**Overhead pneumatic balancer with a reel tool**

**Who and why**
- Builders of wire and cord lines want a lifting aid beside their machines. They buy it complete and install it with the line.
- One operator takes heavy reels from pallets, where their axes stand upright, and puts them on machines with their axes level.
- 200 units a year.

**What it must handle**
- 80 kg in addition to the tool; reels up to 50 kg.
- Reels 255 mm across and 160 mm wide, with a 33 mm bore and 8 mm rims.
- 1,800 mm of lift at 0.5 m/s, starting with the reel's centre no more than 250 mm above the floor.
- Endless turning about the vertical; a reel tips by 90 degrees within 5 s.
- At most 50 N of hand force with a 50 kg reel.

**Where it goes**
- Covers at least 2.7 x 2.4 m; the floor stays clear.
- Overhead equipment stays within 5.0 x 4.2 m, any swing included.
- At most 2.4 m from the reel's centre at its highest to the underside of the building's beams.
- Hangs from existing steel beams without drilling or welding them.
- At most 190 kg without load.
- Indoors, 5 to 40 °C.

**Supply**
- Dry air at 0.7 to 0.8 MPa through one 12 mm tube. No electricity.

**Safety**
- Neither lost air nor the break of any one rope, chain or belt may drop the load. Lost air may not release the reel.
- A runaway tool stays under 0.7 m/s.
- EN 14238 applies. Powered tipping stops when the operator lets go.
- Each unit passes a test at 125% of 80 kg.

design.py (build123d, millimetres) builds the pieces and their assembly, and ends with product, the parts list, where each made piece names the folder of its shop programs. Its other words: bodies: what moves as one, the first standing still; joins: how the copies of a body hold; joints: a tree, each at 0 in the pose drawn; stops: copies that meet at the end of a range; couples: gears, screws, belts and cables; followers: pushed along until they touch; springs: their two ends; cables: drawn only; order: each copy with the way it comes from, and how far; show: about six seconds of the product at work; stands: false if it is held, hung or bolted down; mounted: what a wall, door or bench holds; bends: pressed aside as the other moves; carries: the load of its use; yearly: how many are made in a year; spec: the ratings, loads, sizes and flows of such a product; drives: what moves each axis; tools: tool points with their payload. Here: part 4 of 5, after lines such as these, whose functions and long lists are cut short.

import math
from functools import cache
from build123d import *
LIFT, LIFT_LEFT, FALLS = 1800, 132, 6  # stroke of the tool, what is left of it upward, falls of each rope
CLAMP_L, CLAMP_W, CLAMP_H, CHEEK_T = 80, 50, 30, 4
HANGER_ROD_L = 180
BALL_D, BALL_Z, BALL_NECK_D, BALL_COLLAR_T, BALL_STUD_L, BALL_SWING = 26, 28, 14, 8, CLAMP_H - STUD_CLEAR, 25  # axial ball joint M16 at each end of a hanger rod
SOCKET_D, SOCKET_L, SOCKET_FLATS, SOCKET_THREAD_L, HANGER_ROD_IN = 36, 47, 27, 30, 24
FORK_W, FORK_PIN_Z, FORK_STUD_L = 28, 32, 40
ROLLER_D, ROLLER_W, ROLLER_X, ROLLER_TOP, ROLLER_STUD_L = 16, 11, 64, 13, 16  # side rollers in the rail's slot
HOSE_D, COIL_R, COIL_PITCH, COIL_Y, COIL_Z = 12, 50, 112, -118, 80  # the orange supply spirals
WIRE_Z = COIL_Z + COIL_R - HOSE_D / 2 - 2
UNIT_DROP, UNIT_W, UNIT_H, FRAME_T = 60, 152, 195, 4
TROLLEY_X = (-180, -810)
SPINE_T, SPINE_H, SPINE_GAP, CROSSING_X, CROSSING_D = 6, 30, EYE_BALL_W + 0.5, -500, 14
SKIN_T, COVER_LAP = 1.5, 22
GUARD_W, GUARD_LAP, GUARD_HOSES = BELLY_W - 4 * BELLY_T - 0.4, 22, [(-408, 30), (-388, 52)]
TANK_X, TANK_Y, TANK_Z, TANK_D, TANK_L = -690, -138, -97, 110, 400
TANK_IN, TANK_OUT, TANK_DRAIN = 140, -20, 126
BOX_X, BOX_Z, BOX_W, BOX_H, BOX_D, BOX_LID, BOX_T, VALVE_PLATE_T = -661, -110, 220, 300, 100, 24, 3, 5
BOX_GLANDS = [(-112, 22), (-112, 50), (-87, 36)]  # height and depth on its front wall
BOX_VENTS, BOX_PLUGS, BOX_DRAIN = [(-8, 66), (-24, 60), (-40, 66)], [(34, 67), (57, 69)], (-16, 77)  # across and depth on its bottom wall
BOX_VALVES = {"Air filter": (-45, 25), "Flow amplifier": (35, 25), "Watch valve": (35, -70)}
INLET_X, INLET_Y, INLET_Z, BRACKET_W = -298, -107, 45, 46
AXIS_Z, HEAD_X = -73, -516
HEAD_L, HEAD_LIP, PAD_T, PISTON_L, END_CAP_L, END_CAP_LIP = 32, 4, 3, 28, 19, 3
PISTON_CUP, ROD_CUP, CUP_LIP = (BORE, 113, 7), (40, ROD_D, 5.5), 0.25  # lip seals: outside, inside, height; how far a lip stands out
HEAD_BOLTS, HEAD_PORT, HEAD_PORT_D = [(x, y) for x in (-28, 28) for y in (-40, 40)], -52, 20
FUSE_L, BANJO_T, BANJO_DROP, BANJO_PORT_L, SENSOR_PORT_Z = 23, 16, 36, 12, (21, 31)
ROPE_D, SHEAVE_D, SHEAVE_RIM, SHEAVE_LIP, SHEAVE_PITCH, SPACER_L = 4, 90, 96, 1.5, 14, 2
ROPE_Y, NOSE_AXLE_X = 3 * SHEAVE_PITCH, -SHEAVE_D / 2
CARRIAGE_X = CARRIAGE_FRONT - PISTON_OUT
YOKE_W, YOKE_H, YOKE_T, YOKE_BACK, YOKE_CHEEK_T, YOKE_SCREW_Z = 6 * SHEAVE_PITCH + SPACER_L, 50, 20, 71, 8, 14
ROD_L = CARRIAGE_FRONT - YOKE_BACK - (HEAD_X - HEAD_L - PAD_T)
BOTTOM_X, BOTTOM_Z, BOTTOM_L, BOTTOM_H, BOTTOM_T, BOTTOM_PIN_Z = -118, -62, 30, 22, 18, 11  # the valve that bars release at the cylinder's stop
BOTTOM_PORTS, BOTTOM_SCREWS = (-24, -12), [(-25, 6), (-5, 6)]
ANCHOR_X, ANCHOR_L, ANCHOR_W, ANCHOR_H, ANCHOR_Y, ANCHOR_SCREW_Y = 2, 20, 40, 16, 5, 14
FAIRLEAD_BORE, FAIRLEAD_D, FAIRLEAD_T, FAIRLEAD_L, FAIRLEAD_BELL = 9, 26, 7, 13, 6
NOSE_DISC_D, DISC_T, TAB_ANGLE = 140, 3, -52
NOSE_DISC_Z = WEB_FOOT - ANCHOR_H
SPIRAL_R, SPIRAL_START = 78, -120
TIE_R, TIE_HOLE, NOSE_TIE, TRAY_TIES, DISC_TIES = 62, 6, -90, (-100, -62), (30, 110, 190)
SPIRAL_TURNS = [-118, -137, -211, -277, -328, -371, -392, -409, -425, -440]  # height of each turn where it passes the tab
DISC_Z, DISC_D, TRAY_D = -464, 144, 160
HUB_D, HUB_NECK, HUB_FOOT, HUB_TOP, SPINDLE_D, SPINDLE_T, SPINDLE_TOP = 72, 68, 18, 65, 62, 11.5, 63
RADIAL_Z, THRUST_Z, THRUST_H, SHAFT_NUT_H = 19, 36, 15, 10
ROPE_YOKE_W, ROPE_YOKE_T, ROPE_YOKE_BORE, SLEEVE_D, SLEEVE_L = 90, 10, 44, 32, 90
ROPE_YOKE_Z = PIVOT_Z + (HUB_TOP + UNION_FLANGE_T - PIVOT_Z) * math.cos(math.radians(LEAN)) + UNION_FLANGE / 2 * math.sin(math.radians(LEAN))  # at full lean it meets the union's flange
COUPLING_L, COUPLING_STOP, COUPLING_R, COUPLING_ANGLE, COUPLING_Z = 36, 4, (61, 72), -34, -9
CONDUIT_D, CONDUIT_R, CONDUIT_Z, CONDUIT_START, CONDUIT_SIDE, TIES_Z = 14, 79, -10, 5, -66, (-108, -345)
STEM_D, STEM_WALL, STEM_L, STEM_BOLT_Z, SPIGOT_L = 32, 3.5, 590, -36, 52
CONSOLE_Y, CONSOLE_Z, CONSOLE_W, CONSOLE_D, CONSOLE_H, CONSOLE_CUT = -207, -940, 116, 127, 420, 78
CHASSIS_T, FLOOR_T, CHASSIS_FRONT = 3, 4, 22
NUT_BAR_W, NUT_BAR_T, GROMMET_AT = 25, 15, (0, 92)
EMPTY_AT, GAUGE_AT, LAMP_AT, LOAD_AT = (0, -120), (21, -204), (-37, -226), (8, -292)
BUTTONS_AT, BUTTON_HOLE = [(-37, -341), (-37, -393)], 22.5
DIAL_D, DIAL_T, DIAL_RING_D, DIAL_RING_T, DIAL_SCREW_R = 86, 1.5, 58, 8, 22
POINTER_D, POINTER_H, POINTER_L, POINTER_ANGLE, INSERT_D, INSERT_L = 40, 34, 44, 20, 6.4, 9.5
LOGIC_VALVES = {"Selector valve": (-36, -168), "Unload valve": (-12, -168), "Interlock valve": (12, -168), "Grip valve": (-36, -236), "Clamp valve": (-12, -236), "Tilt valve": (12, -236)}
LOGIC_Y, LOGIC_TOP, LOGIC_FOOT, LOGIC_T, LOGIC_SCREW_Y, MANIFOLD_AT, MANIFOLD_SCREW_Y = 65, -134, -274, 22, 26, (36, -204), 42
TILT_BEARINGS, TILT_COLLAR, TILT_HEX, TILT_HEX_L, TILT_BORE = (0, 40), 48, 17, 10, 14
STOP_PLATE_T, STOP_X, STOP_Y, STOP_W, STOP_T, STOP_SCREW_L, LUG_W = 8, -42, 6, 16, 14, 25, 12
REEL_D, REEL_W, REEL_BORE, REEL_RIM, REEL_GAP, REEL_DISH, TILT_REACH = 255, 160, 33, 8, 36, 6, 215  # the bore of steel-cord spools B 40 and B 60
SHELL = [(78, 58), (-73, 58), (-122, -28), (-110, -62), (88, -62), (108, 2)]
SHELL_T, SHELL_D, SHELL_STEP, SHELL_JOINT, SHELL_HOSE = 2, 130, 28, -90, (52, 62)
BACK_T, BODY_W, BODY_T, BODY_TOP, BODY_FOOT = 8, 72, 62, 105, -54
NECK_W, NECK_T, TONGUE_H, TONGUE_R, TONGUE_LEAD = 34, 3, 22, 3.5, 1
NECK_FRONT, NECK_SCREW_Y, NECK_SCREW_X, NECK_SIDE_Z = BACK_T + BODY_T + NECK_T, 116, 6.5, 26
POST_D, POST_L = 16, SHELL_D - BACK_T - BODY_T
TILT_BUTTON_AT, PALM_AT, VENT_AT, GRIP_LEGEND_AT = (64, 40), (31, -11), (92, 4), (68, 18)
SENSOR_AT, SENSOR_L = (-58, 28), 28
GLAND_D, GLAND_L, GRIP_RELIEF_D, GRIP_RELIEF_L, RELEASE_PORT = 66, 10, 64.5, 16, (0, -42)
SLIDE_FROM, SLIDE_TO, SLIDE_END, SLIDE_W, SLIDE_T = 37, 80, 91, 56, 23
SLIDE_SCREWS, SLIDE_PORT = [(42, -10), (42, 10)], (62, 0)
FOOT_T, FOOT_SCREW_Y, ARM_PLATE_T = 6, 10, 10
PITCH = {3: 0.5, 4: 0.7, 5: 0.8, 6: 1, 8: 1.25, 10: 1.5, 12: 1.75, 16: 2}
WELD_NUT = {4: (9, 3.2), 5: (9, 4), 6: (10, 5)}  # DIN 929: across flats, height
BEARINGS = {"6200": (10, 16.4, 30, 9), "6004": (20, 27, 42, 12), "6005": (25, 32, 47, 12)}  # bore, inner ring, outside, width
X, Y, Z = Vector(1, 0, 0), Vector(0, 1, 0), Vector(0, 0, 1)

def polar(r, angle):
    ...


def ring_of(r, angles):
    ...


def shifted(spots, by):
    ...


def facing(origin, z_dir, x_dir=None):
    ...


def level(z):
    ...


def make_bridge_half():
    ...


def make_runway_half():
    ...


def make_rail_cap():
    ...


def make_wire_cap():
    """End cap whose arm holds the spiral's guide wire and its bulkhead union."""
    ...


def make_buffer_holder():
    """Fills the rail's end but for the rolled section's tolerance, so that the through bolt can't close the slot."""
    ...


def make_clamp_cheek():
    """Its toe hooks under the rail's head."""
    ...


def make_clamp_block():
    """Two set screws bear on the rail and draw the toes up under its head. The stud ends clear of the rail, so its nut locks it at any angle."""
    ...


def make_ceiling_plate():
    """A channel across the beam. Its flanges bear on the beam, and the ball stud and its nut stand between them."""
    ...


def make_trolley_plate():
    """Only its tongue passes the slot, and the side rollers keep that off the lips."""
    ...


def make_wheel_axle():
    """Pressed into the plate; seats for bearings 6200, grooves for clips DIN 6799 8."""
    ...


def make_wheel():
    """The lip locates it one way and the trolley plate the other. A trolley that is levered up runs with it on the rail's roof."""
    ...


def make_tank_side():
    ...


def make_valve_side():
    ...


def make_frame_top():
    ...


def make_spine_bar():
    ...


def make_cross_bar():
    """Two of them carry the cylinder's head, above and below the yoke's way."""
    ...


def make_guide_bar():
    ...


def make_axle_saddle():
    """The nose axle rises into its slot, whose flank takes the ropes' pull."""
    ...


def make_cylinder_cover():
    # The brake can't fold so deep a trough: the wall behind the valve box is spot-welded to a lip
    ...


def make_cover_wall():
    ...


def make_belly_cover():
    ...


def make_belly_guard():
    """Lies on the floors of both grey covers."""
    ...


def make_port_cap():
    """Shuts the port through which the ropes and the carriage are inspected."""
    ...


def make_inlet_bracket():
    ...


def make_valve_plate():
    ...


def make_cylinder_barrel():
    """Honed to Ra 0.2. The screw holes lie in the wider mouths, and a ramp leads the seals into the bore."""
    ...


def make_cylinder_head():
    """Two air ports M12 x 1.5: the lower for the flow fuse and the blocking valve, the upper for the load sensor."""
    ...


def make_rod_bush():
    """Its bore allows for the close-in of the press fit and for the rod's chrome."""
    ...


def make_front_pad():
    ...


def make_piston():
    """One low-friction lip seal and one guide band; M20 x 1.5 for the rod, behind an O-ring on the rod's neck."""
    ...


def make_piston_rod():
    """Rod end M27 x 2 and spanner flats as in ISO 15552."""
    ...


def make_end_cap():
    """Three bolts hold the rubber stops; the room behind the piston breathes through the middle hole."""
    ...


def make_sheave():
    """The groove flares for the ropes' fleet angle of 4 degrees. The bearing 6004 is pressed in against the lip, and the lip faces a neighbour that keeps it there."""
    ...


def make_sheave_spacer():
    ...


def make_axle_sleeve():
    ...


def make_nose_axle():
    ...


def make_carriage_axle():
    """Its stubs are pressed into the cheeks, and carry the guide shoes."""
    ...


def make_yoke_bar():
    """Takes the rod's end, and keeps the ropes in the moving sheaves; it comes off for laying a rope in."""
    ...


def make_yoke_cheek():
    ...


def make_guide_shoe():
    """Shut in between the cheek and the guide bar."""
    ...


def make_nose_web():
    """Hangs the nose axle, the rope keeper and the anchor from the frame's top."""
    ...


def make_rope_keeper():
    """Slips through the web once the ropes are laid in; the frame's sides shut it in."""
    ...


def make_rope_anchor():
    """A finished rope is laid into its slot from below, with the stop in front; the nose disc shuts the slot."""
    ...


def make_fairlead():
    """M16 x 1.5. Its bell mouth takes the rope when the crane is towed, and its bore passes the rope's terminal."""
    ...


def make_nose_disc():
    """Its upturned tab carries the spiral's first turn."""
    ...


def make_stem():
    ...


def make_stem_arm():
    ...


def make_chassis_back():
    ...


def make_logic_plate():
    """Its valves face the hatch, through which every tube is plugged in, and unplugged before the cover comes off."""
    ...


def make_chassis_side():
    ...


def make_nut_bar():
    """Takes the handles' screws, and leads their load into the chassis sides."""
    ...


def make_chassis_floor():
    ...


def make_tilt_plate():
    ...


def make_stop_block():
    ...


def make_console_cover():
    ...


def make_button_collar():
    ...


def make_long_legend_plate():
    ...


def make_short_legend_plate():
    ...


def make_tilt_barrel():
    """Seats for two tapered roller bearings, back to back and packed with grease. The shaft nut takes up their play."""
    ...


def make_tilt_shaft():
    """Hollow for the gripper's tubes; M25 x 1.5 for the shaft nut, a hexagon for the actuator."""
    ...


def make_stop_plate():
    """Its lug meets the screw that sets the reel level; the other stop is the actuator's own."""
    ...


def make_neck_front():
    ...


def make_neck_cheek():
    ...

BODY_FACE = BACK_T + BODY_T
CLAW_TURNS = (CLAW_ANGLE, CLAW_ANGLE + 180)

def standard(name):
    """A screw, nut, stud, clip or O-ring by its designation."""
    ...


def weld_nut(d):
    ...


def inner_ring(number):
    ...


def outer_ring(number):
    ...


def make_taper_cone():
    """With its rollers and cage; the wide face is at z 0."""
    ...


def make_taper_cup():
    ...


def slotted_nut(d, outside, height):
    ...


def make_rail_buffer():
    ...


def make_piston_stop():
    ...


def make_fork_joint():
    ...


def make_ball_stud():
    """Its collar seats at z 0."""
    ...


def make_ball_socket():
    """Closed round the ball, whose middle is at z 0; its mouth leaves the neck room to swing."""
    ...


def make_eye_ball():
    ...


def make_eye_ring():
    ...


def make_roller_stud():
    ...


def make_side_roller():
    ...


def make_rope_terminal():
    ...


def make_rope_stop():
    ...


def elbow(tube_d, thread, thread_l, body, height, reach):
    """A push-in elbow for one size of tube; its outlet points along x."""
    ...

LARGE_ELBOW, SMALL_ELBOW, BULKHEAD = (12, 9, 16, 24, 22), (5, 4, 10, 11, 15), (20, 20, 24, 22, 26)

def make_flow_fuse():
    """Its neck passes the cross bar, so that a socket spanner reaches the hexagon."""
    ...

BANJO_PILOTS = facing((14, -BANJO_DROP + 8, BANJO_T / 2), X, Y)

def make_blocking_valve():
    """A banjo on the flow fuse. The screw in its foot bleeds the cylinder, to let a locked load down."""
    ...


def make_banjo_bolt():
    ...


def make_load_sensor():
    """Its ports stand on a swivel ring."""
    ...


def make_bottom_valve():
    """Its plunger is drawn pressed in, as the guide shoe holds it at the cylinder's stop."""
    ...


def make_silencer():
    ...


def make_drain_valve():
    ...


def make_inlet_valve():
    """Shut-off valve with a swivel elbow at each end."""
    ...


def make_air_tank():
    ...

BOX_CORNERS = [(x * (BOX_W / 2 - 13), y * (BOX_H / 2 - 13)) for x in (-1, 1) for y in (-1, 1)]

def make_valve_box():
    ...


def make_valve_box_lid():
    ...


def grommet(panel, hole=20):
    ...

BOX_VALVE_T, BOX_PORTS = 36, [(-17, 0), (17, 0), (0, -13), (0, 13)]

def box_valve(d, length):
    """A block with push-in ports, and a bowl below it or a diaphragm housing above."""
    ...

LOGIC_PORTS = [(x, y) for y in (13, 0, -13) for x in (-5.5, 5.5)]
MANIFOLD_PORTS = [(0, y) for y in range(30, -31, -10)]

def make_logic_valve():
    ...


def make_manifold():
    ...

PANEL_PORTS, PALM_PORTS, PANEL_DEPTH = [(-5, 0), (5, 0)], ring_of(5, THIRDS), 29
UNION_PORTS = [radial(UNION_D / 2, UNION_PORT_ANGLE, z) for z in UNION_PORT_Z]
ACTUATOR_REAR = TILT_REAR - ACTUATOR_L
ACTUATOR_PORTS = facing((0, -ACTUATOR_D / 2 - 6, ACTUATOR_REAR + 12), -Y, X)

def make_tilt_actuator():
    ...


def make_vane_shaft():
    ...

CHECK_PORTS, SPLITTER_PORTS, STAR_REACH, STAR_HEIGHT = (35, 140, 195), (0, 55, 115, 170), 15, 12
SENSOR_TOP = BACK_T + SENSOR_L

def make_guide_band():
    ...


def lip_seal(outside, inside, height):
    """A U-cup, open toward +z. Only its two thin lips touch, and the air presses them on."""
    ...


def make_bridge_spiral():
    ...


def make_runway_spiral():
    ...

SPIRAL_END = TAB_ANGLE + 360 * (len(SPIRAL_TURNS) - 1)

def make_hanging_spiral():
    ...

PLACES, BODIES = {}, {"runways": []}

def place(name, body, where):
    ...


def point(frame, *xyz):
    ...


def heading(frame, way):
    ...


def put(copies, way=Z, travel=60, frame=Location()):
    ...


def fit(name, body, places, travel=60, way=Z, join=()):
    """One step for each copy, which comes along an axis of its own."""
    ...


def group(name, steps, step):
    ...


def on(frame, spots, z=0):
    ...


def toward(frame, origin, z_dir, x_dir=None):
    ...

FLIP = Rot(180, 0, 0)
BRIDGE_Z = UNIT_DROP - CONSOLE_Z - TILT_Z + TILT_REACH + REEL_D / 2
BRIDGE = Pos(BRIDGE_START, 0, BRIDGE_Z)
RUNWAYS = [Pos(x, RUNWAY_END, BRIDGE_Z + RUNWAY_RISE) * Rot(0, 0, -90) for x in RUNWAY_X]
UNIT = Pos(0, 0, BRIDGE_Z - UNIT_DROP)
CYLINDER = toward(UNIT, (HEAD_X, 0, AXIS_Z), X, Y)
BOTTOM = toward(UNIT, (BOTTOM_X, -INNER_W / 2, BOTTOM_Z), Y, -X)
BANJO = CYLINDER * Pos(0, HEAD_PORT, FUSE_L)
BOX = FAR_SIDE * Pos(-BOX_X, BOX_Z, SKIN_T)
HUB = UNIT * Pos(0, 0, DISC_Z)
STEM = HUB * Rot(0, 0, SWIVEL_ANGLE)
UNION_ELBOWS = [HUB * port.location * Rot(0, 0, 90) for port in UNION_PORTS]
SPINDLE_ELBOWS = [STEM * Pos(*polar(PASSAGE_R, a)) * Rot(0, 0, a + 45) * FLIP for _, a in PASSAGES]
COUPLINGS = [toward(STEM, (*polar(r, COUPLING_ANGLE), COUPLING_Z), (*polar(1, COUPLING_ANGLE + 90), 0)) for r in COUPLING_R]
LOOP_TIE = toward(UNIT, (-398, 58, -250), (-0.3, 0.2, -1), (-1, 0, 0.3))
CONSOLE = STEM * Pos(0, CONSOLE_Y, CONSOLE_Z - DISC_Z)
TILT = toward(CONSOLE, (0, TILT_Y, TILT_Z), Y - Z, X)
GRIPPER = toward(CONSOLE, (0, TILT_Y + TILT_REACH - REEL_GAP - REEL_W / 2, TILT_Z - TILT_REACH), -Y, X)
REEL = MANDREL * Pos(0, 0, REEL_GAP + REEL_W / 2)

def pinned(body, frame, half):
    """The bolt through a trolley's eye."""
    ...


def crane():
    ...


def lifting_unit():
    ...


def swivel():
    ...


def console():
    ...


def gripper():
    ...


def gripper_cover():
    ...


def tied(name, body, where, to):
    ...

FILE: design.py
def reel_tool():
    steps, (head, claws) = console(), gripper()
    steps += group("gripper", head, put([], -Y, 60, GRIPPER))
    steps += fit("Neck screw", "gripper", on(GRIPPER, [(s * NECK_SCREW_X, NECK_SCREW_Y) for s in (-1, 1)], NECK_FRONT))
    steps += fit("Neck bolt", "gripper", [toward(GRIPPER, (s * NECK_W / 2, NECK_SCREW_Y, NECK_SIDE_Z), s * X) for s in (-1, 1)]) + gripper_cover()
    steps += group("swivel", swivel(), put([], Z, 80))
    steps += fit("Stem bolt", "tool", toward(STEM, (-STEM_D / 2, 0, STEM_BOLT_Z), -X)) + fit("Lock nut M8", "tool", toward(STEM, (STEM_D / 2, 0, STEM_BOLT_Z), X))
    for z in TIES_Z:
        steps += tied("Hose tie", "tool", STEM * Pos(0, 0, z) * Rot(0, 0, CONDUIT_SIDE), "Stem-1")
    steps += fit("Tube coupling", "tool", COUPLINGS, 30)
    for angle in DISC_TIES:
        steps += tied("Conduit tie", "tool", STEM * Pos(0, 0, -DISC_T) * Rot(0, 0, angle) * FLIP, "Stem disc-1")
    return steps + [put([place("Reel", "gripper", REEL), place("Wire pack", "gripper", REEL)], Z, 200, REEL)] + claws


def threaded_on(name, body, where):
    return {"put": [place(name, body, where)], "in_place": "threaded"}


ORDER = crane() + group("lifting unit", lifting_unit(), put([], -Z, 340))
ORDER += [step for x in TROLLEY_X for step in pinned("unit", Pos(x, 0, BRIDGE_Z), SPINE_GAP / 2 + SPINE_T)]
ORDER += [threaded_on("Runway spiral", "runways", RUNWAYS[0]), threaded_on("Bridge spiral", "bridge", BRIDGE), threaded_on("Hanging spiral", "hub", UNIT)]
ORDER += group("reel tool", reel_tool(), put([], -Z, 250)) + tied("Spiral tie", "unit", UNIT * Pos(0, 0, NOSE_DISC_Z) * Rot(0, 0, NOSE_TIE), "Nose disc-1")
ORDER += [step for angle in TRAY_TIES for step in tied("Spiral tie", "hub", HUB * Pos(0, 0, HUB_FOOT) * Rot(0, 0, angle), "Hose tray-1")]
ORDER += [{"put": [place("Loop tie", "unit", LOOP_TIE)], "in_place": "tied"}]

# ================================================================ Ropes and air lines
def cable(d, finish, *stations):
    """Each station: the body, its frame, a point and the way that the line runs there."""
    return {"d": d, "finish": finish, "through": [[body, point(frame, *spot), heading(frame, way)] for body, frame, spot, way in stations]}


def run(body, frame, *stations):
    return [(body, frame, spot, way) for spot, way in stations]


def rope(side):
    r = SHEAVE_D / 2
    stations = run("unit", UNIT, *[((x, side * ANCHOR_Y, AXIS_Z - r), -X) for x in (ANCHOR_X + ANCHOR_L / 2, 0, NOSE_AXLE_X - 25)])
    for k in range(1, FALLS // 2 + 1):
        moving, fixed = side * (k - 0.5) * SHEAVE_PITCH, side * k * SHEAVE_PITCH
        stations += run("carriage", UNIT, ((CARRIAGE_X, moving, AXIS_Z - r), -X), ((CARRIAGE_X - r, moving, AXIS_Z), Z), ((CARRIAGE_X, moving, AXIS_Z + r), X))
        stations += run("unit", UNIT, ((NOSE_AXLE_X, fixed, AXIS_Z + r), X), ((0, fixed, AXIS_Z), -Z))
        stations += run("unit", UNIT, ((NOSE_AXLE_X, fixed, AXIS_Z - r), -X) if k < FALLS // 2 else ((0, fixed, NOSE_DISC_Z - DISC_T - FAIRLEAD_T), -Z))
    return cable(ROPE_D, "dark steel", *stations, ("yoke", HUB, (0, side * ROPE_Y, ROPE_YOKE_Z + ROPE_YOKE_T + 52), -Z))


def guide_wire(body, frame, length):
    return cable(4, "steel", *run(body, frame, *[((x, COIL_Y, WIRE_Z), X) for x in (59, length - 59)]))


def box_port(name, k):
    return (*shifted([BOX_PORTS[k]], BOX_VALVES[name])[0], BOX_T + VALVE_PLATE_T + BOX_VALVE_T + 8)


def arch(d, a, b):
    """A tube from one port to another inside the valve box."""
    a, b = Vector(a), Vector(b)
    return cable(d, "blue plastic", *run("unit", BOX, (a, Z), ((a + b) / 2 + Z * min((b - a).length / 2, 45), b - a), (b, -Z)))


def from_gland(k, port, shift=0):
    """From outside a grommet of the valve box to one of its valves."""
    y, z = BOX_GLANDS[k]
    gland, port = Vector(-BOX_W / 2, y + shift, z), Vector(port)
    way = Vector(port.X - gland.X - 35, port.Y - gland.Y, 0).normalized()
    return run("unit", BOX, (gland, X), (gland + (38, 4, 32), Z + way * 0.5), (port - way * 32 + Z * 32, way), (port, -Z))


def backward(stations):
    return [(body, frame, spot, -Vector(way)) for body, frame, spot, way in stations[::-1]]


def round_about(r, angle, z, sense=1):
    return (*polar(r, angle), z), (*polar(sense, angle + 90), 0)


STRANDS = [(6, -2.5, 0), (4, 2.5, -2), (4, 2.5, 2)]  # supply, pilot and set-down signal in the hanging spiral: diameter, outward, upward


def unit_lines():
    tank_top, crossing = TANK_Z + TANK_D / 2 + 3 + LARGE_ELBOW[3], SPINE_H / 2
    lines = [cable(10, "black plastic", *run("unit", UNIT, ((INLET_X - 30, INLET_Y, INLET_Z - 34), -X), ((-440, -115, -8), (-1, -0.2, -0.15)), ((TANK_X + TANK_IN + LARGE_ELBOW[4], TANK_Y, tank_top), -X)))]
    lines += [cable(8, "black plastic", *run("unit", UNIT, ((TANK_X + TANK_OUT + LARGE_ELBOW[4], TANK_Y, tank_top), X), ((-600, -108, 10), (1, 0.6, 0.3)), ((CROSSING_X, -25, crossing), Y),
                                             ((CROSSING_X, 25, crossing), Y), ((-430, 94, -30), (0.15, 0.1, -1)), ((-456, 112, -160), (-0.5, 0.1, -1))), *from_gland(2, box_port("Air filter", 0)))]
    lines += [arch(8, box_port("Air filter", 1), box_port("Flow amplifier", 0)), arch(4, box_port("Air filter", 3), box_port("Watch valve", 0)), arch(4, box_port("Flow amplifier", 3), box_port("Watch valve", 3))]
    lines += [cable(10, "black plastic", ("unit", BANJO, (0, -BANJO_DROP, BANJO_T + BANJO_PORT_L), Z), ("unit", UNIT, (*GUARD_HOSES[0], -UNIT_H), -Z), ("unit", LOOP_TIE, (CONDUIT_D / 2 + 5.5, 0, 2), Z),
                    *run("unit", UNIT, ((-434, 74, -284), (-1, 0.5, -0.4)), ((-482, 102, -278), (-0.7, 0.45, 0.6)), ((-522, 126, -230), (-1, 0.15, 0.6))), *from_gland(1, box_port("Flow amplifier", 1)))]
    slit = (-362, 43, -160)  # where two tubes leave the sheath for the cylinder's head
    sheath = run("unit", UNIT, ((-125, -56, -108), (-1, 0, -0.27)), ((-290, -10, -148), (-1, 0.7, -0.15)), (slit, (-1, 0.55, -0.5)), ((*GUARD_HOSES[1], -UNIT_H), -Z)) + [("unit", LOOP_TIE, (0, 0, 2), Z)]
    sheath += run("unit", UNIT, ((-430, 68, -298), (-1, 0.2, -0.5)), ((-482, 80, -294), (-0.8, 0.3, 0.6)), ((-522, 97, -234), (-0.8, 0.1, 0.8)))
    lines += [cable(CONDUIT_D, "black plastic", *sheath, *from_gland(0, (0, 0, 0))[:1])]
    for d, shift, port in ((6, -3, box_port("Air filter", 2)), (4, 1, box_port("Flow amplifier", 2)), (4, 4, box_port("Watch valve", 2))):
        lines += [cable(d, "blue plastic", *from_gland(0, port, shift))]
    for d, out, up in STRANDS:
        start, way = round_about(SPIRAL_R + out, SPIRAL_START, SPIRAL_TURNS[0] + up, -1)
        lead, sheathed = run("unit", UNIT, (start, way), ((-76, -59 - out, up - 103), -X)), run("unit", UNIT, ((-125, -56 - out, up - 108), (-1, 0, -0.27)))
        if up > 0:  # the set-down signal, by way of the bottom valve
            front, rear = (run("unit", BOTTOM, ((x, -BOTTOM_H / 2 - 6, BOTTOM_PIN_Z), along)) for x, along in zip(BOTTOM_PORTS, (Y, -Y)))
            lines += [cable(d, "blue plastic", *lead, *front), cable(d, "blue plastic", *rear, *sheathed)]
        else:
            lines += [cable(d, "blue plastic", *lead, *sheathed)]
    feed, signal = (run("unit", CYLINDER, ((16, -HEAD_PORT, z), X), ((65, 15, z), -Y), ((65, -35, z), -Y)) for z in SENSOR_PORT_Z)
    pilot, through = (("unit", BANJO * BANJO_PILOTS.location, (x, y, 6), -Z) for x, y in PANEL_PORTS)
    lines += [cable(4, "blue plastic", *feed, through), cable(4, "blue plastic", *signal, *run("unit", UNIT, ((-445, 62, -150), (1, -0.1, -0.2)), (slit, (1, -0.3, 0))))]
    lines += [cable(4, "blue plastic", *run("unit", UNIT, (slit, -X), ((-460, 48, -160), -X)), pilot)]
    y, z = BOX_DRAIN
    return lines + [cable(6, "black plastic", *run("unit", BOX, ((BOX_VALVES["Air filter"][0], BOX_VALVES["Air filter"][1] - 104, BOX_T + VALVE_PLATE_T + 21), -Y), ((y, -BOX_H / 2 + 6, z), -Y), ((y, -BOX_H / 2 - 16, z), -Y)))]


def swivel_lines():
    lines, mouth = [], (SMALL_ELBOW[4], 0, SMALL_ELBOW[3])
    for k, (d, out, up) in enumerate(STRANDS):
        climb = run("hub", HUB, ((*polar(64 - 3 * k, -26 - 2 * k), 34 + 2 * k), (-0.35, 0.5, 0.7)), ((54 + k, -32, 82 + 12 * k), (-0.35, -0.1, 1)))
        lines += [cable(d, "blue plastic", ("hub", UNIT, *round_about(SPIRAL_R + out, SPIRAL_END, SPIRAL_TURNS[-1] + up)), *climb, ("hub", UNION_ELBOWS[k], mouth, -X))]
        start, end = ("tool", SPINDLE_ELBOWS[k], mouth, X), ("tool", STEM, *round_about(CONDUIT_R - 3 + 3 * k, CONDUIT_START, CONDUIT_Z))
        if k:
            bow = [("tool", STEM, *round_about(COUPLING_R[k - 1] - 9, -95, COUPLING_Z + 1))] * (k - 1)
            before, after = (run("tool", COUPLINGS[k - 1], *[((0, 0, z), Z) for z in ends]) for ends in ((-COUPLING_L / 2, -COUPLING_STOP), (COUPLING_STOP, COUPLING_L / 2)))
            lines += [cable(d, "blue plastic", start, *bow, *before), cable(d, "blue plastic", *after, end)]
        else:
            lines += [cable(d, "blue plastic", start, ("tool", STEM, (*polar(64, -20), COUPLING_Z - 9), (0.9, 0.8, 0)), end)]
    loop = [round_about(CONDUIT_R, a, CONDUIT_Z) for a in range(CONDUIT_START, 231, 45)]
    side, foot = STEM_D / 2 + CONDUIT_D / 2 + 0.5, CONSOLE_Z - DISC_Z
    down = [((*polar(66, 280), -26), (0.9, 0.7, -0.6)), ((*polar(side + 14, CONDUIT_SIDE + 14), -62), (-0.2, 0.45, -1)), *[((*polar(side, CONDUIT_SIDE), z), -Z) for z in (TIES_Z[0] + 6, foot + 85)]]
    entry = run("tool", CONSOLE, ((8, 150, 34), (-0.1, -1, 0)), ((0, 122, 38), -Y), ((*GROMMET_AT, 0), -Z))
    return lines + [cable(CONDUIT_D, "black plastic", *run("tool", STEM, *loop, *down), *entry)]


def console_lines():
    """From the ports that face the hatch, the tubes run in lanes behind the valves, and over or under the logic plate."""
    mouth = LOGIC_Y + LOGIC_T + 6
    valve = lambda name, k: shifted([LOGIC_PORTS[k]], LOGIC_VALVES[name + " valve"])[0]
    supply = lambda k: shifted([MANIFOLD_PORTS[k]], MANIFOLD_AT)[0]
    at = lambda *stations: run("tool", CONSOLE, *stations)
    device = lambda spot, x, y=0, depth=PANEL_DEPTH: at(((spot[0] + x, depth, spot[1] + y), -Y))
    line = lambda *parts: cable(4, "blue plastic", *(station for part in parts for station in part))

    def leave(port, sense, lane):
        (x, z), bend = port, 12 + 4 * lane
        return at(((x, mouth, z), Y), ((x, mouth + bend, z + sense * bend), Z * sense))

    def under(port, lane, x):
        way = leave(port, -1, lane)
        _, y, z = way[-1][2]
        return way + at(*[((x, y, LOGIC_FOOT + 12), -Z)] * (z > LOGIC_FOOT + 40), ((x, LOGIC_Y + 12, LOGIC_FOOT - 10 - 3 * lane), -Y))

    lines = [cable(6, "blue plastic", *at(((3, GROMMET_AT[1], 0), -Z), ((MANIFOLD_AT[0], LOGIC_Y + 14, MANIFOLD_AT[1] + MANIFOLD_SCREW_Y + 12), -Z)))]
    lines += [line(leave(port, 1, 0), at(((-3, GROMMET_AT[1] + y, 0), Z))) for port, y in ((valve("Selector", 1), -2), (valve("Interlock", 0), 2))]
    lines += [line(leave(port, 1, 1), at(((x, LOGIC_Y + 8, EMPTY_AT[1]), -Y)), device(EMPTY_AT, x, 0, 48)) for port, x in ((supply(0), 10), (valve("Selector", 0), -10))]
    lines += [line(under(supply(3), 0, 26), device(LOAD_AT, 12, 10, 40)), line(under(valve("Selector", 4), 0, -24), device(LOAD_AT, -12, 10, 40))]
    lines += [line(backward(device(LOAD_AT, 0, 14, 40)), at(((12, 53, -258), Z), ((GAUGE_AT[0], 50, -224), Z)), device(GAUGE_AT, 0, 0, 30))]
    lines += [line(under(valve("Grip", 2), 1, -46), at(((-38, 50, -258), Z)), device(LAMP_AT, 5))]
    for k, (port, across, button) in enumerate(((supply(4), 0, 0), (valve("Clamp", 0), -24, 0), (supply(5), 0, 1), (valve("Unload", 5), -24, 1))):
        x, z = BUTTONS_AT[button]
        side = 5 if across == 0 else -5
        beside = at(((x - 6 + side / 2, 50 + 5 * button, -320), -Z), *[((x - 8 + side / 2, 44, z + 18), -Z)] * button)  # past the tilt actuator
        lines += [line(under(port, 2 + button, across - 8), beside, device(BUTTONS_AT[button], side))]
    for a, b in ((supply(1), valve("Clamp", 3)), (supply(2), valve("Tilt", 0)), (valve("Grip", 0), valve("Unload", 4)), (valve("Unload", 0), valve("Selector", 2)),
                 (valve("Unload", 1), valve("Interlock", 3)), (valve("Interlock", 4), valve("Clamp", 1))):
        start, end = (Vector(x, mouth, z) for x, z in (a, b))
        lines += [line(at((start, Y), ((start + end) / 2 + Y * min((end - start).length / 2, 20), end - start), (end, -Y)))]
    lines += [line(leave(valve("Tilt", k), -1, 0), [("tool", TILT * ACTUATOR_PORTS.location, (x, 0, 0), -Z)]) for k, x in ((4, -7), (5, 7))]
    for k, port in enumerate((supply(6), valve("Tilt", 3), valve("Tilt", 2), valve("Grip", 4), valve("Clamp", 4), valve("Clamp", 5))):
        x, y = polar(TILT_BORE / 2 - 2.6, 60 * k)
        lines += [line(under(port, 1 + k % 2, 3 * x), at(((x, 43 - y, -316), -Z)), [("tool", TILT, (x, y, ACTUATOR_REAR), Z), ("gripper", TILT, (x, y, TILT_COLLAR + STOP_PLATE_T), Z)])]
    return lines


def gripper_lines():
    """The three tubes to the cover's valves lie in loops, long enough to lay the cover aside."""
    inside, behind = Vector(SHELL_HOSE[0], SHELL[0][1] - 8, SHELL_HOSE[1]), SHELL_D + SHELL_T - PANEL_DEPTH
    line = lambda *stations: cable(4, "blue plastic", *run("gripper", GRIPPER, *stations))
    star = lambda at, angle, sense: ((*shifted([polar(STAR_REACH, angle)], at)[0], BODY_FACE + STAR_HEIGHT), (*polar(sense, angle), 0))
    check, splitter = lambda k, sense: star((0, 0), CHECK_PORTS[k], sense), lambda k, sense: star(RELEASE_PORT, SPLITTER_PORTS[k], sense)
    clamp, sensed, release, supply, forward, back = ((inside + (x, 0, z), -Y) for x, z in ring_of(TILT_BORE / 2 - 2.6, (120, 60, 180, 240, 0, 300)))
    sensor_out, sensor_in, button_in, button_out = ((*spot, z) for at, z in ((SENSOR_AT, SENSOR_TOP), (TILT_BUTTON_AT, behind)) for spot in shifted(PANEL_PORTS, at))
    through, palm_out, palm_in = ((*spot, behind) for spot in shifted(PALM_PORTS, PALM_AT))
    right, left = ((*polar(SLIDE_PORT[0], turn), 0) for turn in CLAW_TURNS)
    sheath = cable(CONDUIT_D, "black plastic", ("gripper", TILT, (0, 0, TILT_COLLAR + STOP_PLATE_T), Z),
                   *run("gripper", GRIPPER, ((0, 146, 26), (0, -0.6, -1)), ((30, 134, -8), (1, 0, -0.2)), ((66, 132, 20), (0.2, -0.1, 1)), ((56, 100, 58), (-0.2, -1, 0.3)), (inside, -Y)))
    return [sheath, line(clamp, ((38, 24, 80), (-1, -0.7, 0.3)), check(0, -1)), line(check(1, 1), ((-46, 22, 68), (-0.6, 0.2, -1)), (sensor_in, -Z)),
            line(sensed, ((30, 20, 88), (-1, -0.2, 0.3)), ((-38, 22, 88), (-1, 0.1, -0.3)), (sensor_out, -Z)),
            line(release, ((46, -20, 76), (-0.2, -1, 0.2)), splitter(0, -1)), line(splitter(3, 1), ((-31, -22, 88), Y), check(2, -1)),
            line(splitter(1, 1), ((46, 8, 74), (0.6, 0.6, -0.6)), (right, -Z)), line(splitter(2, 1), ((-40, -18, 76), (-1, -0.2, -0.5)), (left, -Z)),
            line(supply, ((74, 4, 30), (0.3, -1, -0.3)), ((68, -44, 26), (-1, -0.3, 0.4)), ((48, -34, 62), (-0.3, 0.4, 1)), (palm_in, Z)),
            line(back, ((82, 4, 36), (0.3, -1, -0.3)), ((72, -48, 36), (-1, -0.2, 0.5)), ((46, -26, 70), (-0.5, 0.6, 1)), (palm_out, Z)),
            line(forward, ((64, -6, 48), (0.2, -1, -0.1)), ((76, -40, 66), (0.3, 0, 1)), ((84, 4, 82), (-0.1, 1, 0)), (button_out, Z)),
            line((through, -Z), ((47, 16, 86), (0.45, 0.9, 0)), (button_in, Z))]


# ================================================================ Pieces
YELLOW, RED, GREY = "#f0d818 paint", "#d42a14 paint", "#c4c6c6 paint"
S235, S355, DC01, ALU, POM = "mild steel S235", "structural steel S355", "steel DC01", "aluminium 6061-T6", "acetal (POM)"


def thread(male, d, pitch, start, end):
    return {"male": male, "d": d, "pitch": pitch, "from": list(start), "to": list(end)}


def axial(male, d, pitch, z0, z1, spots=((0, 0),)):
    return [thread(male, d, pitch, (x, y, z0), (x, y, z1)) for x, y in spots]


def sunk(plane, spots, d, pitch, depth):
    return [thread(False, d, pitch, plane.from_local_coords((x, y, 0)), plane.from_local_coords((x, y, -depth))) for x, y in spots]


MADE = [
    (S355, RED, "Bridge half, Runway half"),
    (S235, RED, "Rail cap, Wire cap"),
    (S235, "zinc steel", "Buffer holder, Clamp cheek, Clamp block, Ceiling plate, Trolley plate, Yoke cheek, Nose web, Rope keeper, Rope anchor, Valve plate, Sheave spacer, Axle sleeve, Knob post"),
    (S355, "zinc steel", "Yoke bar"),
    (S355, YELLOW, "Cross bar, Swivel housing, Stop block, Tilt plate, Tilt shaft, Tilt barrel, Neck front, Neck cheek, Back plate"),
    (S235, YELLOW, "Tank side, Valve side, Frame top, Spine bar, Guide bar, Axle saddle, Inlet bracket, Nose disc, Hose tray, Stem disc, Stem, Stem arm, Chassis back, Chassis side, Chassis floor, "
                   "Logic plate, Rope yoke, Yoke lug, Nut bar, Button collar, Handle bar, Long handle, Short handle, Handle stay, Stop plate, Claw foot, Claw fork, Claw finger"),
    (DC01, YELLOW, "Console cover, Hatch, Shell front, Right skirt, Left skirt"),
    (DC01, GREY, "Cylinder cover, Cover wall, Belly cover"),
    (DC01, "black paint", "Belly guard"),
    ("steel C45", "blackened steel", "Wheel axle, Mandrel, Claw"),
    ("steel C45", "chrome", "Piston rod"),
    ("alloy steel 42CrMo4", "blackened steel", "Nose axle, Carriage axle, Swivel spindle"),
    ("case-hardening steel 16MnCr5", "blackened steel", "Mandrel cone, Mandrel jaw"),
    (ALU, "aluminium", "Cylinder barrel, Cylinder head, Piston, End cap, Port cap, Gripper body, Grip piston, Grip gland, Tilt knob, Dial plate"),
    ("phosphor bronze", "bronze", "Rod bush"),
    ("rubber NBR", "black rubber", "Front pad"),
    (POM, "white plastic", "Wheel, Guide shoe"),
    (POM, "black plastic", "Sheave, Rope sleeve, Fairlead, Dial ring"),
    ("acrylic", "black plastic", "Long legend plate, Short legend plate"),
    ("PA12", "#e8321c plastic", "Pointer knob"),
]
STANDARD = {
    "Wheel clip": "DIN6799 8", "Clamp bolt": "ISO4017 M8x70", "Clamp screw": f"ISO4026 M8x{CLAMP_H}", "Lock nut M8": "ISO7040 M8", "Lock nut M10": "ISO7040 M10", "Lock nut M12": "ISO7040 M12", "Nut M8": "ISO4032 M8",
    "Nut M16": "ISO4032 M16", "Fork nut": "ISO4035 M16", "Bulkhead nut": "ISO4035 M20x1.5", "Hanger rod": f"ROD M16x{HANGER_ROD_L}", "End bolt": "ISO4017 M10x75", "Cap screw": "ISO4017 M8x16",
    "Trolley bolt": "ISO4017 M12x45", "Head seal": "ORING 120x3", "Barrel screw": "ISO7380 M6x12", "Stop bolt": "ISO4017 M8x16",
    "Head bolt": "ISO4762 M8x30", "Yoke screw": "ISO4762 M8x20", "Fairlead nut": "ISO4035 M16x1.5", "Guard stud": "STUD M4x10", "Nut M4": "ISO4032 M4", "Web screw": "ISO4762 M8x20", "Disc screw": "ISO7380 M5x10", "Belly screw": "ISO7380 M4x10",
    "Cover screw": "ISO7380 M5x10", "Port screw": "ISO7380 M4x8", "Mounting screw": "ISO4762 M6x20", "Box plug": "ISO7380 M5x8", "Box valve screw": "ISO4762 M4x40", "Lid screw": "ISO4762 M5x30",
    "Bracket screw": "ISO7380 M6x16", "Inlet screw": "ISO4762 M4x30", "Tray screw": "ISO7380 M4x10", "Passage plug": "ISO4026 M4x5", "Union screw": "ISO4762 M5x12", "Stem bolt": "ISO4017 M8x45",
    "Gauge screw": "ISO7380 M3x8", "Dial screw": "ISO7380 M4x20", "Knob set screw": "ISO4026 M5x16", "Valve screw": "ISO4762 M3x25", "Actuator screw": "ISO4762 M6x20",
    "Stop screw": f"ISO4762 M6x{STOP_SCREW_L}", "Side screw": "ISO7380 M5x10", "Hatch screw": "ISO7380 M4x10", "Handle screw": "ISO7380 M6x20", "Stay screw": "ISO4762 M6x16", "Mandrel screw": "ISO10642 M8x20", "Grip seal": "ORING 59x2.5",
    "Piston screw": "ISO10642 M6x20", "Body screw": "ISO4762 M6x70", "Body bolt": "ISO4762 M8x70", "Gland seal": "ORING 62x2.5", "Push rod seal": "ORING 17.5x2.5", "Skirt screw": "ISO4762 M4x8", "Screw seal": "ORING 7x1.5", "Claw cylinder screw": "ISO4762 M5x30",
    "Claw screw": "ISO7380 M5x20", "Foot screw": "ISO4762 M5x12", "Shell screw": "ISO7380 M5x10", "Knob screw": "ISO4762 M8x100", "Neck screw": "ISO4762 M6x16", "Neck bolt": "ISO4762 M8x16",
    "Neck seal": "ORING 17x3", "Nut M3": "ISO4032 M3", "Nut M5": "ISO4032 M5", "Thin nut M6": "ISO4035 M6", "Thin nut M8": "ISO4035 M8",
}


def bought(name, material, finish, grams, threads=None, **more):
    return {"bought": name, "material": material, "finish": finish, "grams": grams, **({"threads": threads} if threads else {}), **more}


UNION = "three-passage flanged rotary air union, metal seals, 0.03 N m, plug-in rotor"
PALM, SENSOR = "push-button 3/2 valve 22 mm with palm knob and twin inlet", "plunger 3/2 valve M12 x 1.5, open in the last 1.5 mm of its 6 mm stroke"
BLOCKING = "banjo blocking valve M12 x 1.5 for 10 mm tube, shut both ways under 0.55 MPa of pilot, with bleed screw"
BALL_JOINT = f"axial ball joint M16, maintenance-free, swings {BALL_SWING} degrees each way, 20 kN in tension"
ROLLER = "sealed stud track roller 16 x 11, M6 stud with hexagon socket"
PANEL_THREAD = axial(True, 22, 1, 0, 7 - PANEL_DEPTH)
UNITS = {
    **{f"Bearing {number} {ring} ring": {"bought": f"BEARING {number}"} for number in BEARINGS for ring in ("inner", "outer")},
    **{name: bought("tapered roller bearing 32005 X, 25 x 47 x 15", "bearing steel 100Cr6", "steel", grams) for name, grams in (("Taper cone", 78), ("Taper cup", 35))},
    "Thrust race": bought("thrust ball bearing 51205", "bearing steel 100Cr6", "steel", 70),
    "Thrust washer": bought("thrust ball bearing 51205", "bearing steel 100Cr6", "steel", 40),
    "Shaft nut": bought("self-locking shaft nut GUK M25 x 1.5", "steel C45", "zinc steel", 40, axial(False, 25, 1.5, 0, SHAFT_NUT_H)),
    "Rail buffer": bought("rubber buffer 30 x 20 with M8 stud", "rubber NR", "black rubber", 28, axial(True, 8, 1.25, 0, -10)),
    "Piston stop": bought("rubber buffer 20 x 15 with M8 bush", "rubber NBR", "black rubber", 12, axial(False, 8, 1.25, 0, 10)),
    "Ball stud": bought(BALL_JOINT, "alloy steel 42CrMo4", "zinc steel", 155, axial(True, 16, 2, 0, -BALL_STUD_L)),
    "Ball socket": bought(BALL_JOINT, "steel C45", "zinc steel", 225, axial(False, 16, 2, SOCKET_L, SOCKET_L - SOCKET_THREAD_L)),
    "Fork joint": bought("fork joint for a 12 mm pin, M16 stud", "steel C45", "zinc steel", 190, axial(True, 16, 2, 0, -FORK_STUD_L)),
    **{name: bought("spherical plain bearing GEH 12, 12 x 26 x 15, maintenance-free", "bearing steel 100Cr6", "steel", 15) for name in ("Eye ring", "Eye ball")},
    "Roller stud": bought(ROLLER, "bearing steel 100Cr6", "steel", 9, axial(True, 6, 1, 0, -ROLLER_STUD_L)),
    "Side roller": bought(ROLLER, "bearing steel 100Cr6", "steel", 10),
    "Rope terminal": bought("swaged terminal M8 for 4 mm wire rope", "stainless steel 316", "stainless steel", 26, axial(True, 8, 1.25, 0, -42)),
    "Rope stop": bought("swaged end stop 9 x 20 for 4 mm wire rope", "stainless steel 316", "stainless steel", 8),
    "Bulkhead union": bought("push-in bulkhead elbow M20 x 1.5 for 12 mm tube", "brass CW617N", "nickel", 70, axial(True, 20, 1.5, 0, -BULKHEAD[1])),
    "Large elbow": bought("push-in elbow M12 x 1.5 for 8 mm tube", "brass CW617N", "nickel", 26, axial(True, 12, 1.5, 0, -LARGE_ELBOW[1])),
    "Check valve elbow": bought("push-in elbow M12 x 1.5 for 10 mm tube, with check valve", "brass CW617N", "nickel", 34, axial(True, 12, 1.5, 0, -LARGE_ELBOW[1])),
    **{name: bought(f"push-in elbow M5 for {d} mm tube", "brass CW617N", "nickel", 7, axial(True, 5, 0.8, 0, -SMALL_ELBOW[1])) for name, d in (("Small elbow", 6), ("Signal elbow", 4))},
    "Tube coupling": bought("straight push-in coupling for 4 mm tube", "PBT-GF30", "white plastic", 4),
    "Silencer": bought("sintered silencer M8", "brass CW617N", "brass", 6, axial(True, 8, 1.25, 0, -8)),
    "Drain valve": bought("drain valve M12 x 1.5", "brass CW617N", "nickel", 22, axial(True, 12, 1.5, 0, -9)),
    "Inlet valve": bought("relieving shut-off valve G3/8, swivel elbows for 12 and 10 mm tube", "brass CW617N", "nickel", 260),
    "Air tank": bought("air reservoir 3 l, 11 bar, with brackets", S235, "#d4d6d8 paint", 3100,
                       [t for x, way in ((TANK_IN, Z), (TANK_OUT, Z), (TANK_DRAIN, -Z)) for t in sunk(facing(X * x + way * (TANK_D / 2 + 3), way), [(0, 0)], 12, 1.5, 10)]),
    "Valve box": bought("enclosure 300 x 220 x 120", "ABS", "#bfc0c6 plastic", 620, sunk(level(BOX_D), BOX_CORNERS, 5, 0.8, 16)),
    "Valve box lid": bought("lid for enclosure 300 x 220", "ABS", "#bfc0c6 plastic", 300),
    **{name: bought(f"grommet 20 x 15 for {t} mm sheet", "rubber NBR", "black rubber", 2) for name, t in (("Box grommet", BOX_T), ("Guard grommet", SKIN_T), ("Console grommet", CHASSIS_T), ("Shell grommet", SHELL_T))},
    "Spine grommet": bought("grommet 14 x 9 for 6 mm plate", "rubber NBR", "black rubber", 1),
    "Air filter": bought("air filter G3/8, 40 micron, with drain", ALU, "aluminium", 300),
    "Flow amplifier": bought("pilot-operated relieving regulator G3/8, 1500 Nl/min", ALU, "aluminium", 520),

    "Watch valve": bought("air-piloted 3/2 valve with spring return, open over 0.08 MPa of pilot", ALU, "aluminium", 200),
    "Flow fuse": bought("two-way air fuse M12 x 1.5, shuts at 1.2 l/s, resets through a bleed", "brass CW617N", "nickel", 30, axial(True, 12, 1.5, 0, -9) + axial(False, 12, 1.5, FUSE_L, FUSE_L - 12)),
    "Blocking valve": bought(BLOCKING, ALU, "aluminium", 75),
    "Banjo bolt": bought(BLOCKING, "brass CW617N", "nickel", 22, axial(True, 12, 1.5, -BANJO_T + 2, -BANJO_T - 9)),
    "Load sensor": bought("pneumatic threshold sensor M12 x 1.5, adjustable, signal under 0.14 MPa", "brass CW617N", "nickel", 70, axial(True, 12, 1.5, 0, -9)),
    "Bottom valve": bought("plunger 3/2 valve, open at rest, shuts after 1.5 mm of its 5 mm stroke, 4 mm ports", ALU, "aluminium", 30, axial(False, 4, 0.7, 0, 8, BOTTOM_SCREWS)),
    "Piston seal": bought("low-friction pneumatic lip seal 125 x 113 x 7, greased for life", "rubber NBR", "black rubber", 12),
    "Rod seal": bought("low-friction pneumatic lip seal 32 x 40 x 5.5, greased for life", "rubber NBR", "black rubber", 2),
    "Guide band": bought("split guide band 125 x 122 x 9.7", "PTFE", "brown plastic", 13, flexible=True),
    "Manifold": bought("distributor, 6 mm to seven 4 mm ports", ALU, "aluminium", 70),
    "Selector valve": bought("air-piloted 3/2 selector valve with spring return and a 2 s restrictor, 4 mm ports", ALU, "aluminium", 60),
    "Unload valve": bought("NOT element with a through port on its pilot, 4 mm ports", ALU, "aluminium", 60),
    "Interlock valve": bought("AND element, 4 mm ports", ALU, "aluminium", 60),
    "Grip valve": bought("pressure sequence valve, open over 0.4 MPa, outlet on two 4 mm ports", ALU, "aluminium", 60),
    "Clamp valve": bought("air-piloted bistable 5/2 valve with flow restrictors, 4 mm ports", ALU, "aluminium", 65),
    "Tilt valve": bought("air-piloted 5/3 valve, closed centre, with flow restrictors, 4 mm ports", ALU, "aluminium", 65),
    "Empty regulator": bought("precision regulator 0.05 to 0.4 MPa, metal knob", ALU, "chrome", 160, axial(True, 32, 1.5, -SKIN_T, 9)),
    "Knob insert": bought("knurled heat-set insert M5 x 9.5", "brass C360", "brass", 1, axial(False, 5, 0.8, 0, INSERT_L)),
    "Regulator nut": bought("panel nut M32 x 1.5", ALU, "chrome", 8, axial(False, 32, 1.5, 0, 7)),
    "Load regulator": bought("single-turn precision regulator 0.05 to 0.7 MPa", ALU, "aluminium", 240, sunk(level(-SKIN_T), ring_of(DIAL_SCREW_R, (5, 125, 245)), 4, 0.7, 11)),
    **{name: bought("panel gauge 40 mm, 0 to 1 MPa", "ABS", finish, grams) for name, finish, grams in (("Gauge", "black plastic", 60), ("Gauge dial", "white plastic", 2))},
    "Grip indicator": bought("pneumatic indicator 22 mm, green", "PA6", "black plastic", 18, PANEL_THREAD),
    "Indicator lens": bought("pneumatic indicator 22 mm, green", "PC", "#38c070 plastic", 3),
    **{name + part: bought(f"push-button 3/2 valve 22 mm, {use}", *look) for name, use, colour in (("Clamp button", "clamp", "black"), ("Release button", "release", "#e02a20"), ("Tilt button", "tilt", "black"))
       for part, look in (("", (ALU, "aluminium", 40, PANEL_THREAD)), (" cap", ("PA6", colour + " plastic", 2)))},
    "Palm valve": bought(PALM, "PA6", "black plastic", 30, PANEL_THREAD),
    "Palm knob": bought(PALM, "PA6", "black plastic", 14),
    "Palm rivet": bought(PALM, "brass C260", "brass", 2),
    "Reel sensor": bought(SENSOR, "brass CW617N", "nickel", 55, axial(True, 12, 1.5, BACK_T, 6 - REEL_GAP)),
    "Sensor plunger": bought(SENSOR, "stainless steel 304", "stainless steel", 7),
    "Grip check valve": bought("pilot-operated check valve M5, inlet on two 4 mm ports", "brass CW617N", "nickel", 28, axial(True, 5, 0.8, 0, -5)),
    "Release splitter": bought("banjo M5 with four 4 mm ports", "brass CW617N", "nickel", 20, axial(True, 5, 0.8, 0, -5)),
    "Panel nut": bought("panel nut M22 x 1", "PA6-GF30", "black plastic", 2, axial(False, 22, 1, 0, 5)),
    "Tube plug": bought("rubber plug for 28 mm tube", "rubber NBR", "black rubber", 9),
    "Hose tie": bought("cable tie 4.8 x 200", "PA6", "white plastic", 1, flexible=True),
    "Loop tie": bought("cable tie 4.8 x 120", "PA6", "black plastic", 0.6, flexible=True),
    **{name: bought("cable tie 4.8 x 120", "PA6", finish, 0.6, flexible=True) for name, finish in (("Spiral tie", "white plastic"), ("Conduit tie", "black plastic"))},
    **{f"Weld nut M{d}": bought(f"weld nut DIN 929 M{d}", S235, YELLOW, grams, axial(False, d, PITCH[d], 0, WELD_NUT[d][1])) for d, grams in ((4, 1.4), (5, 1.6), (6, 2.3))},
    "Knob cap": bought("push-in rubber cap for a 36 mm bore", "rubber NBR", "black rubber", 9),
    "Garter ring": bought("O-ring 21 x 2, stretched", "rubber NBR", "black rubber", 0.3),
    "Rotary union": bought(UNION, ALU, "aluminium", 170, [t for port in UNION_PORTS for t in sunk(port, [(0, 0)], 5, 0.8, 6)]),
    "Union rotor": bought(UNION, "stainless steel 304", "stainless steel", 120),
    "Pivot screw": bought("shoulder screw ISO 7379, 10 x 10, M8", "alloy steel 42CrMo4", "blackened steel", 20, axial(True, 8, 1.25, 0, -13)),
    "Cover post": bought(f"hexagon spacer M5 x {POST_L}, male and female", "free-cutting steel 11SMnPb30", "zinc steel", 25, axial(True, 5, 0.8, 0, -8) + axial(False, 5, 0.8, POST_L, POST_L - 10)),
    "Tilt actuator": bought("pneumatic vane actuator, 180 degrees, 8.5 N m, hollow shaft, cushioned stops", ALU, "aluminium", 380),
    "Vane shaft": bought("pneumatic vane actuator, 180 degrees, 8.5 N m, hollow shaft, cushioned stops", "steel C45", "steel", 70),
    "Claw cylinder": bought("guided cylinder 16 x 10, spring return", ALU, "aluminium", 140),
    "Claw slide": bought("guided cylinder 16 x 10, spring return", ALU, "aluminium", 65, sunk(Plane.YZ.offset(SLIDE_END), [(s * FOOT_SCREW_Y, -SLIDE_T / 2) for s in (-1, 1)], 5, 0.8, 8)),
    "Runway spiral": bought("spiral air hose 12 x 8, 1 MPa, 9.5 m", "TPU", "#e8601c plastic", 715, flexible=True),
    "Bridge spiral": bought("spiral air hose 12 x 8, 1 MPa, 11 m", "TPU", "#e8601c plastic", 830, flexible=True),
    "Hanging spiral": bought("triple spiral air hose, 6, 4 and 4 mm, 4.5 m", "TPU", "black plastic", 220, flexible=True),
    "Reel": bought("spool of steel cord, 255 x 160", DC01, "#26282c paint", 1900, prop=True),
    "Wire pack": bought("spool of steel cord, 255 x 160", "spring steel", "#b8975a brass", 18000, prop=True),
}
PIECES = {name: {"folder": name.lower().replace(" ", "_"), "material": material, "finish": finish} for material, finish, names in MADE for name in names.split(", ")}
PIECES["Piston rod"]["threads"] = axial(True, 20, 1.5, -4, 2 - PISTON_L) + axial(True, 27, 2, ROD_L + 4, ROD_L + YOKE_T - 1)
PIECES["Piston"]["threads"], PIECES["Yoke bar"]["threads"] = axial(False, 20, 1.5, 0, -PISTON_L), axial(False, 27, 2, 0, YOKE_T)
PIECES["Rope sleeve"]["threads"], PIECES["Fairlead"]["threads"] = axial(False, 8, 1.25, 0, 14), axial(True, 16, 1.5, 2.5, FAIRLEAD_L)
PIECES |= {name: {"bought": size, **({"finish": "zinc steel"} if size.startswith(("ISO4762", "ISO7380")) else {})} for name, size in STANDARD.items()} | UNITS


def copies(name, shape=None):
    shape = shape or standard(STANDARD[name])
    return [where * shape for where in PLACES[name]]


if __name__ == "__main__":
    assembly = Compound(children=[
        *copies("Bridge half", make_bridge_half()),  # Bridge half
        *copies("Runway half", make_runway_half()),  # Runway half
        *copies("Clamp block", make_clamp_block()),  # Clamp block
        *copies("Clamp cheek", make_clamp_cheek()),  # Clamp cheek
        *copies("Clamp bolt"),  # Clamp bolt
        *copies("Lock nut M8"),  # Lock nut M8
        *copies("Clamp screw"),  # Clamp screw
        *copies("Ball stud", make_ball_stud()),  # Ball stud
        *copies("Ball socket", make_ball_socket()),  # Ball socket
        *copies("Hanger rod"),  # Hanger rod
        *copies("Nut M16"),  # Nut M16
        *copies("Ceiling plate", make_ceiling_plate()),  # Ceiling plate
        *copies("Trolley plate", make_trolley_plate()),  # Trolley plate
        *copies("Eye ring", make_eye_ring()),  # Eye ring
        *copies("Eye ball", make_eye_ball()),  # Eye ball
        *copies("Roller stud", make_roller_stud()),  # Roller stud
        *copies("Side roller", make_side_roller()),  # Side roller
        *copies("Wheel axle", make_wheel_axle()),  # Wheel axle
        *copies("Wheel", make_wheel()),  # Wheel
        *copies("Bearing 6200 inner ring", inner_ring("6200")),  # Bearing 6200 inner ring
        *copies("Bearing 6200 outer ring", outer_ring("6200")),  # Bearing 6200 outer ring
        *copies("Wheel clip"),  # Wheel clip
        *copies("Fork joint", make_fork_joint()),  # Fork joint
        *copies("Fork nut"),  # Fork nut
        *copies("Trolley bolt"),  # Trolley bolt
        *copies("Lock nut M12"),  # Lock nut M12
        *copies("Buffer holder", make_buffer_holder()),  # Buffer holder
        *copies("Rail buffer", make_rail_buffer()),  # Rail buffer
        *copies("End bolt"),  # End bolt
        *copies("Lock nut M10"),  # Lock nut M10
        *copies("Wire cap", make_wire_cap()),  # Wire cap
        *copies("Cap screw"),  # Cap screw
        *copies("Rope terminal", make_rope_terminal()),  # Rope terminal
        *copies("Nut M8"),  # Nut M8
        *copies("Bulkhead union", elbow(HOSE_D, *BULKHEAD)),  # Bulkhead union
        *copies("Bulkhead nut"),  # Bulkhead nut
        *copies("Rail cap", make_rail_cap()),  # Rail cap
        *copies("Frame top", make_frame_top()),  # Frame top
        *copies("Weld nut M6", weld_nut(6)),  # Weld nut M6
        *copies("Spine bar", make_spine_bar()),  # Spine bar
        *copies("Tank side", make_tank_side()),  # Tank side
        *copies("Weld nut M5", weld_nut(5)),  # Weld nut M5
        *copies("Guide bar", make_guide_bar()),  # Guide bar
        *copies("Axle saddle", make_axle_saddle()),  # Axle saddle
        *copies("Valve side", make_valve_side()),  # Valve side
        *copies("Cross bar", make_cross_bar()),  # Cross bar
        *copies("Cylinder head", make_cylinder_head()),  # Cylinder head
        *copies("Rod bush", make_rod_bush()),  # Rod bush
        *copies("Rod seal", lip_seal(*ROD_CUP)),  # Rod seal
        *copies("Head seal"),  # Head seal
        *copies("Front pad", make_front_pad()),  # Front pad
        *copies("Cylinder barrel", make_cylinder_barrel()),  # Cylinder barrel
        *copies("Barrel screw"),  # Barrel screw
        *copies("Piston", make_piston()),  # Piston
        *copies("Piston seal", lip_seal(*PISTON_CUP)),  # Piston seal
        *copies("Guide band", make_guide_band()),  # Guide band
        *copies("Piston rod", make_piston_rod()),  # Piston rod
        *copies("Neck seal"),  # Neck seal
        *copies("End cap", make_end_cap()),  # End cap
        *copies("Piston stop", make_piston_stop()),  # Piston stop
        *copies("Stop bolt"),  # Stop bolt
        *copies("Silencer", make_silencer()),  # Silencer
        *copies("Head bolt"),  # Head bolt
        *copies("Flow fuse", make_flow_fuse()),  # Flow fuse
        *copies("Blocking valve", make_blocking_valve()),  # Blocking valve
        *copies("Banjo bolt", make_banjo_bolt()),  # Banjo bolt
        *copies("Load sensor", make_load_sensor()),  # Load sensor
        *copies("Carriage axle", make_carriage_axle()),  # Carriage axle
        *copies("Sheave spacer", make_sheave_spacer()),  # Sheave spacer
        *copies("Sheave", make_sheave()),  # Sheave
        *copies("Bearing 6004 inner ring", inner_ring("6004")),  # Bearing 6004 inner ring
        *copies("Bearing 6004 outer ring", outer_ring("6004")),  # Bearing 6004 outer ring
        *copies("Yoke cheek", make_yoke_cheek()),  # Yoke cheek
        *copies("Yoke bar", make_yoke_bar()),  # Yoke bar
        *copies("Yoke screw"),  # Yoke screw
        *copies("Guide shoe", make_guide_shoe()),  # Guide shoe
        *copies("Bottom valve", make_bottom_valve()),  # Bottom valve
        *copies("Nose web", make_nose_web()),  # Nose web
        *copies("Rope anchor", make_rope_anchor()),  # Rope anchor
        *copies("Nose axle", make_nose_axle()),  # Nose axle
        *copies("Rope keeper", make_rope_keeper()),  # Rope keeper
        *copies("Axle sleeve", make_axle_sleeve()),  # Axle sleeve
        *copies("Rope stop", make_rope_stop()),  # Rope stop
        *copies("Web screw"),  # Web screw
        *copies("Nose disc", make_nose_disc()),  # Nose disc
        *copies("Fairlead", make_fairlead()),  # Fairlead
        *copies("Fairlead nut"),  # Fairlead nut
        *copies("Disc screw"),  # Disc screw
        *copies("Belly cover", make_belly_cover()),  # Belly cover
        *copies("Weld nut M4", weld_nut(4)),  # Weld nut M4
        *copies("Guard stud"),  # Guard stud
        *copies("Belly guard", make_belly_guard()),  # Belly guard
        *copies("Nut M4"),  # Nut M4
        *copies("Guard grommet", grommet(SKIN_T)),  # Guard grommet
        *copies("Cylinder cover", make_cylinder_cover()),  # Cylinder cover
        *copies("Cover wall", make_cover_wall()),  # Cover wall
        *copies("Belly screw"),  # Belly screw
        *copies("Cover screw"),  # Cover screw
        *copies("Port cap", make_port_cap()),  # Port cap
        *copies("Port screw"),  # Port screw
        *copies("Air tank", make_air_tank()),  # Air tank
        *copies("Mounting screw"),  # Mounting screw
        *copies("Check valve elbow", elbow(10, *LARGE_ELBOW)),  # Check valve elbow
        *copies("Large elbow", elbow(8, *LARGE_ELBOW)),  # Large elbow
        *copies("Drain valve", make_drain_valve()),  # Drain valve
        *copies("Valve box", make_valve_box()),  # Valve box
        *copies("Box grommet", grommet(BOX_T)),  # Box grommet
        *copies("Thin nut M8"),  # Thin nut M8
        *copies("Box plug"),  # Box plug
        *copies("Nut M5"),  # Nut M5
        *copies("Valve plate", make_valve_plate()),  # Valve plate
        *copies("Air filter", box_valve(40, -70)),  # Air filter
        *copies("Box valve screw"),  # Box valve screw
        *copies("Flow amplifier", box_valve(60, 36)),  # Flow amplifier
        *copies("Watch valve", box_valve(30, 16)),  # Watch valve
        *copies("Valve box lid", make_valve_box_lid()),  # Valve box lid
        *copies("Lid screw"),  # Lid screw
        *copies("Spine grommet", grommet(SPINE_T, CROSSING_D)),  # Spine grommet
        *copies("Inlet bracket", make_inlet_bracket()),  # Inlet bracket
        *copies("Bracket screw"),  # Bracket screw
        *copies("Inlet valve", make_inlet_valve()),  # Inlet valve
        *copies("Inlet screw"),  # Inlet screw
        *copies("Runway spiral", make_runway_spiral()),  # Runway spiral
        *copies("Bridge spiral", make_bridge_spiral()),  # Bridge spiral
        *copies("Hanging spiral", make_hanging_spiral()),  # Hanging spiral
        *copies("Chassis back", make_chassis_back()),  # Chassis back
        *copies("Chassis side", make_chassis_side()),  # Chassis side
        *copies("Nut bar", make_nut_bar()),  # Nut bar
        *copies("Logic plate", make_logic_plate()),  # Logic plate
        *copies("Tilt plate", make_tilt_plate()),  # Tilt plate
        *copies("Chassis floor", make_chassis_floor()),  # Chassis floor
        *copies("Stop block", make_stop_block()),  # Stop block
        *copies("Stem arm", make_stem_arm()),  # Stem arm
        *copies("Stem", make_stem()),  # Stem
        *copies("Console grommet", grommet(CHASSIS_T)),  # Console grommet
        *copies("Manifold", make_manifold()),  # Manifold
        *copies("Valve screw"),  # Valve screw
        *copies("Selector valve", make_logic_valve()),  # Selector valve
        *copies("Unload valve", make_logic_valve()),  # Unload valve
        *copies("Interlock valve", make_logic_valve()),  # Interlock valve
        *copies("Grip valve", make_logic_valve()),  # Grip valve
        *copies("Clamp valve", make_logic_valve()),  # Clamp valve
        *copies("Tilt valve", make_logic_valve()),  # Tilt valve
        *copies("Tilt shaft", make_tilt_shaft()),  # Tilt shaft
        *copies("Stop plate", make_stop_plate()),  # Stop plate
        *copies("Neck front", make_neck_front()),  # Neck front
        *copies("Neck cheek", make_neck_cheek()),  # Neck cheek
        *copies("Stop screw"),  # Stop screw
        *copies("Thin nut M6"),  # Thin nut M6
        *copies("Tilt barrel", make_tilt_barrel()),  # Tilt barrel
        *copies("Taper cone", make_taper_cone()),  # Taper cone
        *copies("Taper cup", make_taper_cup()),  # Taper cup
        *copies("Bearing 6005 inner ring", inner_ring("6005")),  # Bearing 6005 inner ring
        *copies("Bearing 6005 outer ring", outer_ring("6005")),  # Bearing 6005 outer ring
        *copies("Shaft nut", slotted_nut(25, 38, SHAFT_NUT_H)),  # Shaft nut
        *copies("Tilt actuator", make_tilt_actuator()),  # Tilt actuator
        *copies("Vane shaft", make_vane_shaft()),  # Vane shaft
        *copies("Actuator screw"),  # Actuator screw
        *copies("Console cover", make_console_cover()),  # Console cover
        *copies("Button collar", make_button_collar()),  # Button collar
        *copies("Long legend plate", make_long_legend_plate()),  # Long legend plate
        *copies("Short legend plate", make_short_legend_plate()),  # Short legend plate
